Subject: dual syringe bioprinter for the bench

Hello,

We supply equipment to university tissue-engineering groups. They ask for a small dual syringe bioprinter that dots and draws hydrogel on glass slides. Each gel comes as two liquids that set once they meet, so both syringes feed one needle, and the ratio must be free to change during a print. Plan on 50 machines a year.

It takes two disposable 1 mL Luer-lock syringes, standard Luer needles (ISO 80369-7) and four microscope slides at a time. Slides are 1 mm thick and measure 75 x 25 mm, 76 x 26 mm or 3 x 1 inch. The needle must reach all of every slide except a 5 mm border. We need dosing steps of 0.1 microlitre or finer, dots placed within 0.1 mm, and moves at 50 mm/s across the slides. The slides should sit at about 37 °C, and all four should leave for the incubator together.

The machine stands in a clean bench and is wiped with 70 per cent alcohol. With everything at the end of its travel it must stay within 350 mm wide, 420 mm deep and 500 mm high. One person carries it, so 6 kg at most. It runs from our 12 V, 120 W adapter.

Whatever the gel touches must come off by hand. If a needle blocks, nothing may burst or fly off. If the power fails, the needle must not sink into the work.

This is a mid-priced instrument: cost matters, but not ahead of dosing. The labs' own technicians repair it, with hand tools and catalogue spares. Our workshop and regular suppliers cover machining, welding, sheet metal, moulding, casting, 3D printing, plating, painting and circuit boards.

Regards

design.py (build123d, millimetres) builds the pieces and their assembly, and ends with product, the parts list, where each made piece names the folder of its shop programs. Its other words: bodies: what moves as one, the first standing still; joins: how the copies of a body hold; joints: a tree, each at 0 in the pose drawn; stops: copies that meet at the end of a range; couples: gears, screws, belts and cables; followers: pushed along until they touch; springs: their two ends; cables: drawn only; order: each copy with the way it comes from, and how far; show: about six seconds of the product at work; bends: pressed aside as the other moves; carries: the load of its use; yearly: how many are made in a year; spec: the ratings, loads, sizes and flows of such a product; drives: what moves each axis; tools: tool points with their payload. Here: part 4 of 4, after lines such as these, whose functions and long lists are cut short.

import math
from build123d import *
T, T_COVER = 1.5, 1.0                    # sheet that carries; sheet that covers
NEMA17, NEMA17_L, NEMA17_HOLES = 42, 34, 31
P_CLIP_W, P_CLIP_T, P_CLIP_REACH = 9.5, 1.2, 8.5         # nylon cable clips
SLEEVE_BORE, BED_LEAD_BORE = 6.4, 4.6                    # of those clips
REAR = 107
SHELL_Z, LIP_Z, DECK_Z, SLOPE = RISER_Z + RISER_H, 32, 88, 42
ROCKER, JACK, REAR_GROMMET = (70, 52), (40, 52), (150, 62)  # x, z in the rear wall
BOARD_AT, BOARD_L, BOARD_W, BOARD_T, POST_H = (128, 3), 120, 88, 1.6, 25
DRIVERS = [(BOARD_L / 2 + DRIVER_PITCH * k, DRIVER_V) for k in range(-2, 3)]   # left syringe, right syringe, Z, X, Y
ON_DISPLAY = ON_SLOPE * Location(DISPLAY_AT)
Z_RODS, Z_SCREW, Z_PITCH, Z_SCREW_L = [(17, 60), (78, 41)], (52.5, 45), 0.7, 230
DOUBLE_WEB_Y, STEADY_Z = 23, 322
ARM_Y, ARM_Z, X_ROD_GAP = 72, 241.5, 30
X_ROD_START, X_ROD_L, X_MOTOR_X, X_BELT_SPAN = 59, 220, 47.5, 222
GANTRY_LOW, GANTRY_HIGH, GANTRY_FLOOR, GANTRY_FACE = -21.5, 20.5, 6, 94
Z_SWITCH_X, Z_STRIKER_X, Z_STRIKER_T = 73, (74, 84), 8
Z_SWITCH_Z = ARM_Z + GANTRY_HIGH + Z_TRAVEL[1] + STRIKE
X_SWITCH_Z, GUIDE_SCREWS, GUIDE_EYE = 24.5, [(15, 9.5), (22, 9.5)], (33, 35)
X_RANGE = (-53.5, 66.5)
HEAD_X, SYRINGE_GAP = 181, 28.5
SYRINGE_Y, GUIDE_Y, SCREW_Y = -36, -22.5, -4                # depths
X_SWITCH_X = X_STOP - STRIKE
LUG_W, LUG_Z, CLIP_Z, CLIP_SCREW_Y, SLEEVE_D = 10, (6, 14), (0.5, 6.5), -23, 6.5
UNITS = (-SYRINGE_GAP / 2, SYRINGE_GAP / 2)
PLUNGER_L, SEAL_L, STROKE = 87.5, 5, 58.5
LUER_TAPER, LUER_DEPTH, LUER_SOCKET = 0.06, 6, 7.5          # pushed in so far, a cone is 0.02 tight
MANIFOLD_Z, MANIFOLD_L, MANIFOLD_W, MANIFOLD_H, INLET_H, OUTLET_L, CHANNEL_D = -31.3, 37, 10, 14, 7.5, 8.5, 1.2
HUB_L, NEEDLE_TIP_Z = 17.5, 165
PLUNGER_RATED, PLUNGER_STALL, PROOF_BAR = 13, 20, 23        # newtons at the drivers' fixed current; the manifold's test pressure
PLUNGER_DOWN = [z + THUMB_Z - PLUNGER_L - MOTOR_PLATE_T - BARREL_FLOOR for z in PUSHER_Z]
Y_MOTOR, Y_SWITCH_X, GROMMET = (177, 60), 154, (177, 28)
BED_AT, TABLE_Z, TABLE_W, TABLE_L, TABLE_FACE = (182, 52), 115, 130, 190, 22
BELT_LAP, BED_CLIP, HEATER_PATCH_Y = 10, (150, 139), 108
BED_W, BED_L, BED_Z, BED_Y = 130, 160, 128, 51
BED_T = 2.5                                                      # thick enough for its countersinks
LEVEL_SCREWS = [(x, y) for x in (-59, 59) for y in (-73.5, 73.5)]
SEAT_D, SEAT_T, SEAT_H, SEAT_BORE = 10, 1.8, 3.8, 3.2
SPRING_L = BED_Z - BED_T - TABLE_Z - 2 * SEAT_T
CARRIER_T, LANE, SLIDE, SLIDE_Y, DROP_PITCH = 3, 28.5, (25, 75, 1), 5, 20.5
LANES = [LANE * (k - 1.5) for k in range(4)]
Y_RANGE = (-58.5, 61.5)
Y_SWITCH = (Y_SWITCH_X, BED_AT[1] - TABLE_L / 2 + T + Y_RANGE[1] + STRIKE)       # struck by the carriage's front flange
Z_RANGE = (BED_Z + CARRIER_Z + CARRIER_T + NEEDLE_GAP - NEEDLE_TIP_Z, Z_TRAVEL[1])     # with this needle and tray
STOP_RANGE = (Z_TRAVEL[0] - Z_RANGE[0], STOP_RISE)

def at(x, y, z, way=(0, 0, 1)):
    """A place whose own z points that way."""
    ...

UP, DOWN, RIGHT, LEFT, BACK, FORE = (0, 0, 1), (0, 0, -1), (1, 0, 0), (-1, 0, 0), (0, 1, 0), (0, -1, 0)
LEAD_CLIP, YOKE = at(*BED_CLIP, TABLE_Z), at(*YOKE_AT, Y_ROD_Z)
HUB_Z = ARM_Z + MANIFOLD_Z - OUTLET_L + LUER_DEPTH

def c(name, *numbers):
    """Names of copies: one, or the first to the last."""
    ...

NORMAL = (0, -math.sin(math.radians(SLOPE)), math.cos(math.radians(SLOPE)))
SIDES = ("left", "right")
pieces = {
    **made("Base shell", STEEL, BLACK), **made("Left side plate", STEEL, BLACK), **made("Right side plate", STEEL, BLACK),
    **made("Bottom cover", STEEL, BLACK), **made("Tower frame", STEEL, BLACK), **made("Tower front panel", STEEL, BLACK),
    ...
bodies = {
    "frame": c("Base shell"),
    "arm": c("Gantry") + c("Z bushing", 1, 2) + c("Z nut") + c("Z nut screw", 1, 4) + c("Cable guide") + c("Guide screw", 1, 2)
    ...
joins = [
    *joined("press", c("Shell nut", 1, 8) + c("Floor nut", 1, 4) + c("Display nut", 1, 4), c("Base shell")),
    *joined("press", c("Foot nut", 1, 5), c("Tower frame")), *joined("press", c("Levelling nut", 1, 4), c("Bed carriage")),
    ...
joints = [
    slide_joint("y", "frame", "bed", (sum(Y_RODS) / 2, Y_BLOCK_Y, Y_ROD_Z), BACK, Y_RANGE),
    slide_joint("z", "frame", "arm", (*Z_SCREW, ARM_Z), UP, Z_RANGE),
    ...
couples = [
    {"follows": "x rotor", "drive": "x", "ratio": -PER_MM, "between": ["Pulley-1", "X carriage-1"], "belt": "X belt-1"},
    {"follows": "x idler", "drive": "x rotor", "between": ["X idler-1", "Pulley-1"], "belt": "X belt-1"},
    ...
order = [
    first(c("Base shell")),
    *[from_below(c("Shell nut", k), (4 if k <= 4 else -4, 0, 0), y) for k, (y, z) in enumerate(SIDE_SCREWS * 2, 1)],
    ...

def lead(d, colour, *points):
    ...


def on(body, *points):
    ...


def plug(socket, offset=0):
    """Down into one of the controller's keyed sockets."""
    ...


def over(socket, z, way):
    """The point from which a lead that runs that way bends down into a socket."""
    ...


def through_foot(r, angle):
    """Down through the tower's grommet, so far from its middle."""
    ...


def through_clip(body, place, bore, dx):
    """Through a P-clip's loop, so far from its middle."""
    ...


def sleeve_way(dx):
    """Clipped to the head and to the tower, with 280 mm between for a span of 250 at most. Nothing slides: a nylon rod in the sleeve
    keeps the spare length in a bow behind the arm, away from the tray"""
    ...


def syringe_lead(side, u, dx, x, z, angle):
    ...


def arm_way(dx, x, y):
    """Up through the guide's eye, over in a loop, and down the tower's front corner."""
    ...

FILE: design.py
def bed_lead(d, colour, dx, socket):
    """From the heater through the clip on the carriage, and behind the base in a free loop of R 28 to the rear wall, far from the Y drive."""
    x, (u, z), top = BED_CLIP[0] + P_CLIP_REACH + dx, REAR_GROMMET, TABLE_Z + P_CLIP_T + BED_LEAD_BORE / 2
    r, turn = (top - z) / 2, 178
    return lead(d, colour, *on("bed", ((x, HEATER_PATCH_Y + 5, BED_Z - BED_T - 2), BACK)), *through_clip("bed", LEAD_CLIP, BED_LEAD_BORE, dx),
                *on("bed", ((x, turn, top), BACK), (((x + u + dx) / 2, turn + r, z + r), DOWN), ((u + dx, turn, z), FORE)),
                *on("frame", ((u + dx, REAR + 2, z), FORE), ((u + dx, REAR - 3, z), FORE)), *plug(socket))


def ribbon(u, socket, z):
    """Round the right end of the row of drivers."""
    start, x = (ON_DISPLAY * at(u, 0, 0.5)).position, BOARD_AT[0] + DRIVERS[-1][0] + 12
    return lead(1, "grey", *on("frame", (start, [-v for v in NORMAL]), ((start.X + 25, -12, z), RIGHT), ((x - 22, -12, z), RIGHT), ((x, 10, z), BACK), ((x, 42, z), BACK)),
                *over(socket, z, BACK))


# Supply: 12 V, 10 A from the outside adapter, through jack and rocker (which cuts all drives) to two fused rails on the controller.
# A diode across each rail blows its fuse if the plug's poles are the wrong way round.
# 12 V drive rail, 3 A at most, fuse 4 A: five A4988 drivers (X and Y 1.3 A a phase, Z 0.5 A, syringes 0.14 A) and the 5 V converter.
# 12 V bed rail, 4 A, fuse 5 A: the heater, on two cores of 0.75 mm2. Its plug is a Micro-Fit and the inlet's a JST VH: neither fits the other's socket.
# 5 V rail, 0.3 A, from a step-down converter: display. 3.3 V rail, 0.1 A, from a regulator: processor, drivers' logic, switches, thermistor.
# Motors: a four-core lead each to its driver's socket; the syringes' two share the black sleeve, and their plugs fit no other driver's socket.
# No brakes, encoders or fan.
# Required setting: each syringe's driver is a chip soldered to the board. With the screw greased, its resistors are chosen so that the pusher
# stalls at 20 N on a force gauge (about 0.14 A of the motor's 0.67 A), and soldered in. The drive then runs at 13 N, where dosing takes 7 N.
# On a blocked needle it stalls at 11.5 bar, 14 N on the hub; if the screw's friction later falls from 0.15 to 0.10, at 15.4 bar and 19 N.
# The manifold's proof at 23 bar, with a blocked needle locked on, pulls the outlet's collar with 28 N.
# These two drivers have an enable line of their own: a motor makes 0.1 W, and only while it doses.
# Limit switches X, Y, Z and the thermistor: a two-core lead each to an input. The switches are wired to open, so a broken lead reads as
# tripped. Heater: two cores to the MOSFET's socket.
# Display, with its backlight's data line: two ribbons.
JACK_END, ROCKER_END = REAR - 13, REAR - 17.1
cables = [
    lead(2.2, "red", *on("frame", ((JACK[0] + 1.5, JACK_END, JACK[1]), FORE), ((54, 78, JACK[1]), RIGHT), ((ROCKER[0] - 3.5, ROCKER_END, ROCKER[1]), BACK))),
    lead(2.2, "red", *on("frame", ((ROCKER[0] + 3.5, ROCKER_END, ROCKER[1]), FORE), ((100, 58, 52), RIGHT)), *over("power", 52, RIGHT)[:1], *plug("power", 1.2)),
    lead(2.2, "black", *on("frame", ((JACK[0] - 1.5, JACK_END, JACK[1]), FORE), ((70, 55, 48), RIGHT)), *over("power", 48, RIGHT)[:1], *plug("power", -1.2)),
    lead(SLEEVE_D, "black", *sleeve_way(0)),
    syringe_lead("left", UNITS[0], -1.4, 24.5, 52, 100), syringe_lead("right", UNITS[1], 1.4, 27.5, 56, 25),
    lead(3, "black", *on("arm", ((X_MOTOR_X - NEMA17 / 2 - 2.5, ARM_Y - 6, ARM_Z + GANTRY_LOW - 30), FORE), ((26, 42, ARM_Z - 46), (0.2, -1, 0.4))),
         *arm_way(-1.2, 17.5, 16.5), *through_foot(2, 248), *on("frame", ((44, 9, 64), RIGHT)), *over("x", 64, RIGHT)),
    lead(2, "grey", *on("arm", ((X_SWITCH_X - 6.2, ARM_Y - 8, ARM_Z + X_SWITCH_Z + 3.2), LEFT), ((59, 46, ARM_Z + 31), FORE), ((52, 29, ARM_Z + 8), DOWN),
                        ((43, 30, ARM_Z - 8), LEFT)),
         *arm_way(1.8, 17, 20.5), *through_foot(2.5, 172), *on("frame", ((20, 50, 58), BACK), ((60, 72, 60), RIGHT), ((130, 86, 54), RIGHT)), *over("x switch", 54, RIGHT)),
    lead(2, "grey", *on("frame", ((Z_SWITCH_X - 8, DOUBLE_WEB_Y + T + 3.2, Z_SWITCH_Z + 5.5), LEFT), ((58, 27.5, Z_SWITCH_Z - 2), DOWN),
                        ((56.5, 23, Z_SWITCH_Z - 16), (-0.1, -0.5, -1)),
                        ((55, 17, Z_SWITCH_Z - 40), DOWN), ((55, 17, 116), DOWN), ((41, 17, 102), LEFT), ((35, 18, 102), LEFT)), *through_foot(2.5, 320),
         *on("frame", ((24, 50, 61), BACK), ((60, 69, 62), RIGHT), ((125, 86, 50), RIGHT)), *over("z switch", 50, RIGHT)),
    lead(3, "black", *on("frame", ((Z_SCREW[0] + 5, Z_SCREW[1] - 23.5, DECK_Z - 14.5), RIGHT), ((100, 9, 60), RIGHT)), *over("z", 60, RIGHT)),
    lead(3, "black", *on("frame", ((Y_MOTOR[0] + 6, Y_MOTOR[1] + NEMA17 / 2 + 2.5, DECK_Z - 30), RIGHT), ((226, 60, 63), FORE), ((226, 40, 63), FORE)), *over("y", 63, FORE)),
    lead(2, "grey", *on("frame", ((Y_SWITCH[0] + 8, Y_SWITCH[1] + 6.2, DECK_Z + T + 3.2), (0.6, 0.3, 0.7)), ((171, 34, 98), (1, -0.4, 0)),
                        ((*GROMMET, DECK_Z), DOWN), ((192, 30, 72), RIGHT), ((205, 55, 66), BACK), ((200, 92, 52), LEFT)), *over("y switch", 50, LEFT)),
    bed_lead(3, "red", -0.8, "heater"), bed_lead(1.6, "white", 1.5, "thermistor"),
    ribbon(-4, "display 1", 49), ribbon(20, "display 2", 51),
]

show, dosed = [], 0
for lane, row in ((LANES[0], 1.5), (LANES[3], -1.5)):
    dosed += 9
    show += [{"move": {"x": BED_AT[0] + lane - HEAD_X, "y": ARM_Y + SYRINGE_Y - BED_Y - SLIDE_Y - row * DROP_PITCH}, "seconds": 0.9},
             {"move": {"z": -14}, "seconds": 0.5},
             {"move": {f"{side} plunger": -dosed for side in SIDES}, "seconds": 0.6},
             {"move": {"z": 0}, "seconds": 0.4}]
show += [{"move": {"x": 0, "y": 0, "z": Z_RANGE[1] - 1}, "seconds": 1}, {"move": {"z": 0, **{f"{side} plunger": 0 for side in SIDES}}, "seconds": 0.8}]

product = {
    "name": "Dual-syringe bioprinter", "yearly": 50,
    "pieces": pieces, "bodies": bodies, "joins": joins, "joints": joints, "couples": couples, "cables": cables, "order": order,
    "followers": [{"joint": f"{axis} lever", "between": [f"Switch lever-{k}", striker], "toward": 1}
                  for k, (axis, striker) in enumerate(zip("xyz", ("Head frame-1", "Bed carriage-1", "Gantry-1")), 1)],
    "bends": [["Y belt-1", wheel] for wheel in c("Pulley", 2) + c("Belt rotor", 2) + c("Y idler", 1, 2) + c("Y idler race", 1, 2) + c("Idler screw", 1, 2)],
    "springs": [{"copy": f"Bed spring-{k}", "from": ["bed", [BED_AT[0] + x, BED_Y + y, TABLE_Z + SEAT_T]],
                 "to": ["bed", [BED_AT[0] + x, BED_Y + y, TABLE_Z + SEAT_T + SPRING_L]]} for k, (x, y) in enumerate(LEVEL_SCREWS, 1)],
    "stops": [
        {"joint": "x", "at": X_RANGE[0], "between": ["Head frame-1", "Gantry-1"]}, {"joint": "x", "at": X_RANGE[1], "between": ["X carriage-1", "End cap-1"]},
        {"joint": "y", "at": Y_RANGE[0], "between": ["Rod end block-3", "Y bushing-1"]}, {"joint": "y", "at": Y_RANGE[1], "between": ["Rod end block-1", "Y bushing-1"]},
        {"joint": "z", "at": Z_RANGE[0], "between": ["Gantry-1", "Z stop-1"]}, {"joint": "z", "at": Z_RANGE[1], "between": ["Z bushing-1", "Single rod carrier-1"]},
        *[{"joint": "z stop", "at": end, "between": [copy, "Tower rear panel-1"]} for end, copy in zip(STOP_RANGE, ("Thumb screw-1", "Z stop-1"))],
        *[{"joint": f"{side} plunger", "at": STROKE - down, "between": [f"Pusher bushing-{k}", f"Top cap-{k}"]} for k, (side, down) in enumerate(zip(SIDES, PLUNGER_DOWN), 1)],
    ],
    "drives": [
        {"joint": "x", "by": ["Belt motor-1", "Belt rotor-1"], "rated": 31, "peak": 47, "speed": 55},
        {"joint": "y", "by": ["Belt motor-2", "Belt rotor-2"], "rated": 31, "peak": 47, "speed": 55},
        {"joint": "z", "by": ["Z motor-1", "Z rotor-1"], "rated": 45, "peak": 70, "speed": 1.5},
        *[{"joint": f"{side} plunger", "by": [f"Syringe motor-{k}", f"Lead screw-{k}"], "rated": PLUNGER_RATED, "peak": PLUNGER_STALL, "speed": 1}
          for k, side in enumerate(SIDES, 1)],
    ],
    "tools": [{"on": "Needle-1", "at": [HEAD_X, ARM_Y + SYRINGE_Y, NEEDLE_TIP_Z], "payload_kg": 0.002}],
    "carries": [{"on": ["Tray-1"], "newtons": 3}],
    "show": show,
    "spec": {
        "grams": 4800,
        "size": [293, None, 405], "volts": 12, "watts": 120, "hot": {"Bed heater-1": 60},
        "work": [{"drive": f"{side} plunger", "by": "motor", "out": f"{side} plunger", "travel": STROKE, "newtons": 7, "rated": PLUNGER_RATED} for side in SIDES],
        "loads": [{"joint": f"{side} plunger", "newtons": PLUNGER_STALL} for side in SIDES] + [{"in": "Manifold-1", "bar": PROOF_BAR}],
        "flows": [{"of": "water", "bar": 3, "in": [HEAD_X + u, ARM_Y + SYRINGE_Y, ARM_Z + MANIFOLD_Z + MANIFOLD_H + 1],
                   "out": [HEAD_X, ARM_Y + SYRINGE_Y, HUB_Z - LUER_DEPTH - 1], "bore": 1} for u in UNITS],
    },
}
